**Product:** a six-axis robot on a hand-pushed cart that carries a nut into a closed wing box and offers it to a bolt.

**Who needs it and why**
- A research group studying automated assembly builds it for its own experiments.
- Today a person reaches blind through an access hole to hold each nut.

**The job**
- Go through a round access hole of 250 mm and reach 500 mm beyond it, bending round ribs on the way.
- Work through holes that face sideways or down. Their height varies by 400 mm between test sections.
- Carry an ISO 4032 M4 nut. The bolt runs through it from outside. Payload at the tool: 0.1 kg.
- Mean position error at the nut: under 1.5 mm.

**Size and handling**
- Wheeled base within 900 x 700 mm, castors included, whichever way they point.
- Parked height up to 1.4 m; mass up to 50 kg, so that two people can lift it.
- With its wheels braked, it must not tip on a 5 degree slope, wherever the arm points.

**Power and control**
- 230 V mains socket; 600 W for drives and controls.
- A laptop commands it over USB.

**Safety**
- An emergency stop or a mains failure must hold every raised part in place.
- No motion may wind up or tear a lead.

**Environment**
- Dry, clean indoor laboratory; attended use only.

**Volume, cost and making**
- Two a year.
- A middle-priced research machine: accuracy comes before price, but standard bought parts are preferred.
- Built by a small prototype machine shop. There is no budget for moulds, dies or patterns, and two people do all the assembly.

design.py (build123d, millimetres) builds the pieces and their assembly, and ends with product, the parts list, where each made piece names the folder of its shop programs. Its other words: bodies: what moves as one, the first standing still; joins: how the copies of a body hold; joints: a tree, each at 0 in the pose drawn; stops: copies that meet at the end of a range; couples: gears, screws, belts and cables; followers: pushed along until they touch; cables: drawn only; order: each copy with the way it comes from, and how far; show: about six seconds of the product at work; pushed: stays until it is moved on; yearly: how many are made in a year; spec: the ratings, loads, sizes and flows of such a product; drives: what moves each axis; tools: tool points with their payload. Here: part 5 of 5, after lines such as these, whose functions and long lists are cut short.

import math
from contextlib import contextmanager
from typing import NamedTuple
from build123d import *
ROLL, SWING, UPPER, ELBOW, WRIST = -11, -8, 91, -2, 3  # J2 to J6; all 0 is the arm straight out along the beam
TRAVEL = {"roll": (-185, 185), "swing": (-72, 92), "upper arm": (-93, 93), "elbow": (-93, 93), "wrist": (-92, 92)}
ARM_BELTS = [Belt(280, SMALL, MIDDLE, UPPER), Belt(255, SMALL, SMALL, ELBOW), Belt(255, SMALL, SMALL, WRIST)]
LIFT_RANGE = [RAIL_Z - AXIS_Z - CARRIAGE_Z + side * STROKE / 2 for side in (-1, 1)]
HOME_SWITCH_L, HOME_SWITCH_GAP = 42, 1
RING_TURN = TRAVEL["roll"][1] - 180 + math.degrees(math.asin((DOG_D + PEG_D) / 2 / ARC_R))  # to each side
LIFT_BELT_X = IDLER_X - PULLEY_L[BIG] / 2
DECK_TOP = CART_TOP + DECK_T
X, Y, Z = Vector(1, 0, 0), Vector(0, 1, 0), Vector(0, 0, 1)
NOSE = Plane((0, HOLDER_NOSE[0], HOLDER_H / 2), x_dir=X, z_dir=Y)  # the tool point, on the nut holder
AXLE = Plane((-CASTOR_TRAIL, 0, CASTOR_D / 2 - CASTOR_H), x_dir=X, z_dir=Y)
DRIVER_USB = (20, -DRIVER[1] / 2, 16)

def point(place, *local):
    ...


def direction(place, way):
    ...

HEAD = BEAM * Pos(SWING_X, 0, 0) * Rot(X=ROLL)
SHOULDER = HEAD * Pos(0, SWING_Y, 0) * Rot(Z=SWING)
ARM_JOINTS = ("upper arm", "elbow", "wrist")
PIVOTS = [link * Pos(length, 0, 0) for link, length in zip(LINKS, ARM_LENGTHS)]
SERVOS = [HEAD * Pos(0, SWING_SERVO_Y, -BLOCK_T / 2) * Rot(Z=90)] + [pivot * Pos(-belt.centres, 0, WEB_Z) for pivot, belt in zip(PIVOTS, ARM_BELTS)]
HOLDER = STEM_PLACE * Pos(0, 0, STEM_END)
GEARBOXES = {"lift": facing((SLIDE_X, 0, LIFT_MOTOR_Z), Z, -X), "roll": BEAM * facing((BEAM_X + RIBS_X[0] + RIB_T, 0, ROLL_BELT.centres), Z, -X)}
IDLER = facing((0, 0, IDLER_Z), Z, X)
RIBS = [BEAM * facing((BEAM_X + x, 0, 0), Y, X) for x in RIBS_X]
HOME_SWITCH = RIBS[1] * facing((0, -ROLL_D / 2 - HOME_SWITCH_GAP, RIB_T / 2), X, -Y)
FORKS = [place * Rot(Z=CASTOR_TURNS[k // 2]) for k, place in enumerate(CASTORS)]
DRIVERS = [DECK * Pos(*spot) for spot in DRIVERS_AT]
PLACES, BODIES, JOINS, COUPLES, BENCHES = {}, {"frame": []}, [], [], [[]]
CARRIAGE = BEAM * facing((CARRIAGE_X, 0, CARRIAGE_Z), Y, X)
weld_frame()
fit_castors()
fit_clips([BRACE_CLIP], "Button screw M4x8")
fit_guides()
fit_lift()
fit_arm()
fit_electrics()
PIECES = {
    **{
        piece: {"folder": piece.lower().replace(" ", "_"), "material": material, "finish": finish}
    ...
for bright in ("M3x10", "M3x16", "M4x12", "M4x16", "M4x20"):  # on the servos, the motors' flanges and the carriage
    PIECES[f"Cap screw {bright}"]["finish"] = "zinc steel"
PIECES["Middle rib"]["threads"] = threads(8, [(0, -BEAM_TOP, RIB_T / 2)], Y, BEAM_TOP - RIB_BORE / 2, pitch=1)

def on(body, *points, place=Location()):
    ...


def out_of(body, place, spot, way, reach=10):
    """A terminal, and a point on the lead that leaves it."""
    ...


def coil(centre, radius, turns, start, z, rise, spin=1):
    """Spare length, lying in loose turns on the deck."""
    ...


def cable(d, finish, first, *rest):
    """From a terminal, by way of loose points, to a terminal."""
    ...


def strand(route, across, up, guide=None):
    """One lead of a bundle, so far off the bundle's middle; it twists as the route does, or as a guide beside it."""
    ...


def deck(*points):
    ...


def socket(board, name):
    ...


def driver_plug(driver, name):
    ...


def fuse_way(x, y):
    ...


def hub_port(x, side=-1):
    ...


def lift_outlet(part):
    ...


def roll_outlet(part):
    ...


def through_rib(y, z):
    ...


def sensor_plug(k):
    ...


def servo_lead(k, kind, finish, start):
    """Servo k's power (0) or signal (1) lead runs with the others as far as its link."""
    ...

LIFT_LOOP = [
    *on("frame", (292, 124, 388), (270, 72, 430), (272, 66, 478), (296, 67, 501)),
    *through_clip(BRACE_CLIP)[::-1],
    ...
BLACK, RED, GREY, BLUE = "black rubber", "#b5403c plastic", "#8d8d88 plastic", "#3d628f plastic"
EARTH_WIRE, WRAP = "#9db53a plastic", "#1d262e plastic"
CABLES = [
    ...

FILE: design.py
    cable(4, BLACK, fuse_way(-16, 62), deck((326, 44, 56), (296, 150, 90)), driver_plug(1, "power")),
    cable(4, RED, fuse_way(-16, 50), deck((320, 40, 48), (245, 70, 44)), socket(0, "power")),
    cable(4, RED, fuse_way(-16, 38), deck((330, 30, 42)), socket(1, "power")),
    cable(4.5, GREY, socket(0, "lift driver"), deck((205, 130, 88)), driver_plug(0, "signal")),
    cable(4.5, GREY, socket(0, "roll driver"), deck((260, 100, 62), (340, 160, 104)), driver_plug(1, "signal")),
    # lift motor, its encoder and its brake
    cable(7, BLACK, driver_plug(0, "motor"), deck((170, 130, 125), (225, 30, 175)), lift_outlet("motor")),
    cable(
        5, BLACK, driver_plug(0, "encoder"), deck((180, 150, 90), (152, 104, 40)),
        coil((108, 44), 38, 3, 60, DECK_TOP + 5, 24),
        deck((124, 30, 60), (230, 40, 140), (300, 10, 185)),
        lift_outlet("encoder"),
    ),
    cable(3, BLACK, socket(0, "lift brake"), deck((225, 15, 110)), lift_outlet("brake")),
    # the bundle to the beam: roll motor, its encoder, its brake, home switch
    cable(7, WRAP, driver_plug(1, "motor"), strand(LIFT_LOOP, -2.5, 0), through_rib(0, -5), on("beam", (574, 18, 696)), roll_outlet("motor")),
    cable(
        5, WRAP, driver_plug(1, "encoder"), strand(LIFT_LOOP, 3.5, 0), on("beam", (511, 32, 668)),
        through_rib(0, 6.2), on("beam", (590, 30, 704), (640, 20, 713)), roll_outlet("encoder"),
    ),
    cable(
        3, WRAP, socket(0, "roll brake"), deck((280, 128, 110)), strand(LIFT_LOOP, 1.6, -4.2),
        through_rib(-1, 1), on("beam", (590, 22, 700), (614, 15, 712)), roll_outlet("brake"),
    ),
    cable(
        3, GREY, socket(0, "home"), deck((276, 134, 110)), strand(LIFT_LOOP, 1.6, 4.2),
        on("beam", (508, 28, 652), (510, 18, 636), (512, 14, 600), (526, 6, 584)), out_of("beam", HOME_SWITCH, (0, 0, HOME_SWITCH_L), Z, 16),
    ),
    # limit sensors
    cable(
        3, BLACK, sensor_plug(0),
        on("frame", (-16, -132, 1072), (-21, -118, 1010), (-14, -104, 962), (-5, -96, 920), (-4, -94, 840), (-4, -92, 380), (-5, -86, 290)),
        deck((2, -70, 24), (36, -62, 8), (70, -10, 6), (165, 0, 16)),
        socket(0, "upper limit"),
    ),
    cable(
        3, BLACK, sensor_plug(1),
        on("frame", (-6, 138, 590), (4, 130, 520), (30, 130, 440), (34, 130, 290), (58, 132, 250), (60, 30, 226), (90, -4, 224), (160, -6, 228)),
        socket(0, "lower limit"),
    ),
    # USB
    cable(
        4.5, BLUE, socket(0, "usb"), deck((218, -110, 8)),
        coil((130, -156), 62, 4, -10, DECK_TOP + 4, 24, -1),
        deck((170, -200, 34), (110, -170, 36)),
        hub_port(-18),
    ),
    cable(4.5, BLUE, socket(1, "usb"), deck((285, -105, 6), (215, -190, 4)), coil((128, -156), 52, 3.5, -70, DECK_TOP + 4, 22, -1), hub_port(18)),
    cable(
        4, BLACK, out_of("frame", DRIVERS[1], Vector(DRIVER_USB) + Y, -Y, 22),
        deck((320, 124, 14), (276, 92, 18), (267, 40, 4), (264, -14, 4), (240, -30, 4), (186, -26, 4), (160, -12, 6)),
        hub_port(18, 1),
    ),
    # each servo's power (flat twin, 0.5 mm2) and its signals (3 cores)
    *[servo_lead(k, 0, RED, fuse_way(16, 38 - 10 * k)) for k in range(4)],
    *[servo_lead(k, 1, GREY, socket(1, f"servo {k + 1}")) for k in range(4)],
]


# ================================================================ axes and drives
def hinge(name, on, moves, place, way=Z, turn=None):
    joint = {"name": name, "type": "hinge", "on": on, "moves": moves, "at": point(place, 0, 0, 0), "axis": direction(place, way)}
    return joint if turn is None else {**joint, "range": [end - turn for end in TRAVEL[name]]}


# The path planner keeps the axes off their stops, the folded arm clear of the shoulder, and the tool clear of the cart when the lift is low.
JOINTS = [
    {"name": "lift", "type": "slide", "on": "frame", "moves": "beam", "at": point(CARRIAGE, 0, 0, 0), "axis": [0, 0, 1], "range": LIFT_RANGE},
    hinge("roll", "beam", "link 2", HEAD, X, ROLL),
    hinge("swing", "link 2", "link 3", SHOULDER, Z, SWING),
    *[hinge(joint, f"link {k + 3}", f"link {k + 4}", PIVOTS[k], Z, ARM_BELTS[k].turn) for k, joint in enumerate(ARM_JOINTS)],
    *[
        hinge(f"{axis} {part}", body, f"{axis} {part}", GEARBOXES[axis])
        for axis, body in (("lift", "frame"), ("roll", "beam"))
        for part in ("pulley", "rotor")
    ],
    {**hinge("stop ring", "beam", "stop ring", RIBS[0]), "range": [-RING_TURN, RING_TURN]},
    hinge("idler", "frame", "idler", IDLER * Pos(0, 0, LIFT_BELT_X)),
    *[hinge(f"{joint} servo", f"link {k + 2}", f"{joint} servo", SERVOS[k]) for k, joint in enumerate(("swing", *ARM_JOINTS))],
    *[hinge(f"swivel {k}", "frame", f"fork {k}", fork) for k, fork in enumerate(FORKS, 1)],
    *[hinge(f"wheel {k}", f"fork {k}", f"wheel {k}", fork * AXLE.location) for k, fork in enumerate(FORKS, 1)],
]
MEETING = {  # at the lower and at the upper end of each range
    "lift": [(f"Lift buffer-{k}", "Slide plate-1") for k in (1, 2)],
    "roll": 2 * [("Cushion-1", "Motor plate-1")],
    "stop ring": 2 * [("Cushion-1", "Motor plate-1")],
    "swing": 2 * [("Stop disc-1", "Short cushion-1")],
    "upper arm": 2 * [("Link body-1", "Cushion-2")],
    "elbow": 2 * [("Lower link body-1", "Cushion-3")],
    "wrist": [(f"Wrist buffer-{k}", "Wrist cap-1") for k in (2, 1)],
}
STOPS = [
    {"joint": joint["name"], "at": end, "between": list(pair)}
    for joint in JOINTS
    for end, pair in zip(joint.get("range", ()), MEETING.get(joint["name"], ()))
]
# A servo runs at 7 N m, and its driver limits it to 8.8: 550 N in the belt, whose eight teeth in mesh on the swing's driver bear 560 and more.
# Each belt passes on 95 %. A stepper's brake holds 20 N m behind its gearbox.
DRIVES = [
    {"joint": "lift", "by": ["Lift motor stator-1", "Lift motor rotor-1"], "rated": 280, "peak": 560, "speed": 100, "brake": True},
    {"joint": "roll", "by": ["Roll motor stator-1", "Roll motor rotor-1"], "rated": 15, "peak": 20, "speed": 60, "brake": True},
    {"joint": "swing", "by": ["Servo gearbox-1", "Servo output-1"], "rated": 13.3, "peak": 16.7, "speed": 45},
    {"joint": "upper arm", "by": ["Servo gearbox-2", "Servo output-2"], "rated": 10, "peak": 12.5, "speed": 60},
    {"joint": "elbow", "by": ["Servo gearbox-3", "Servo output-3"], "rated": 6.6, "peak": 8.3, "speed": 60},
    {"joint": "wrist", "by": ["Servo gearbox-4", "Servo output-4"], "rated": 6.6, "peak": 8.3, "speed": 60},
]

product = {
    "name": "Six-axis wing-box fastening robot",
    "yearly": 2,
    "pieces": PIECES,
    "bodies": BODIES,
    "joins": JOINS,
    "joints": JOINTS,
    "couples": COUPLES,
    "stops": STOPS,
    "followers": [{"joint": "stop ring", "between": ["Peg 6x30-1", "Dog-1"], "pushed": True}],
    "drives": DRIVES,
    "tools": [{"on": "Nut socket-1", "at": point(HOLDER * NOSE.location, 0, 0, 0), "payload_kg": 0.1}],
    "cables": CABLES,
    "order": BENCHES[0],
    "show": [
        {"move": {"lift": 240, "upper arm": -60, "elbow": 0, "wrist": 0}, "seconds": 1.5},
        {"move": {"roll": 11, "swing": 8, "upper arm": -140, "elbow": 40, "wrist": 0}, "seconds": 1.5},
        {"move": {"lift": 380, "roll": 40, "swing": -25, "elbow": 10, "wrist": 60}, "seconds": 1.5},
        {"move": {"lift": 0, "roll": 0, "swing": 0, "upper arm": 0, "elbow": 0, "wrist": 0}, "seconds": 2.5},
    ],
    "spec": {"grams": 39000, "volts": 230, "watts": 600},
}
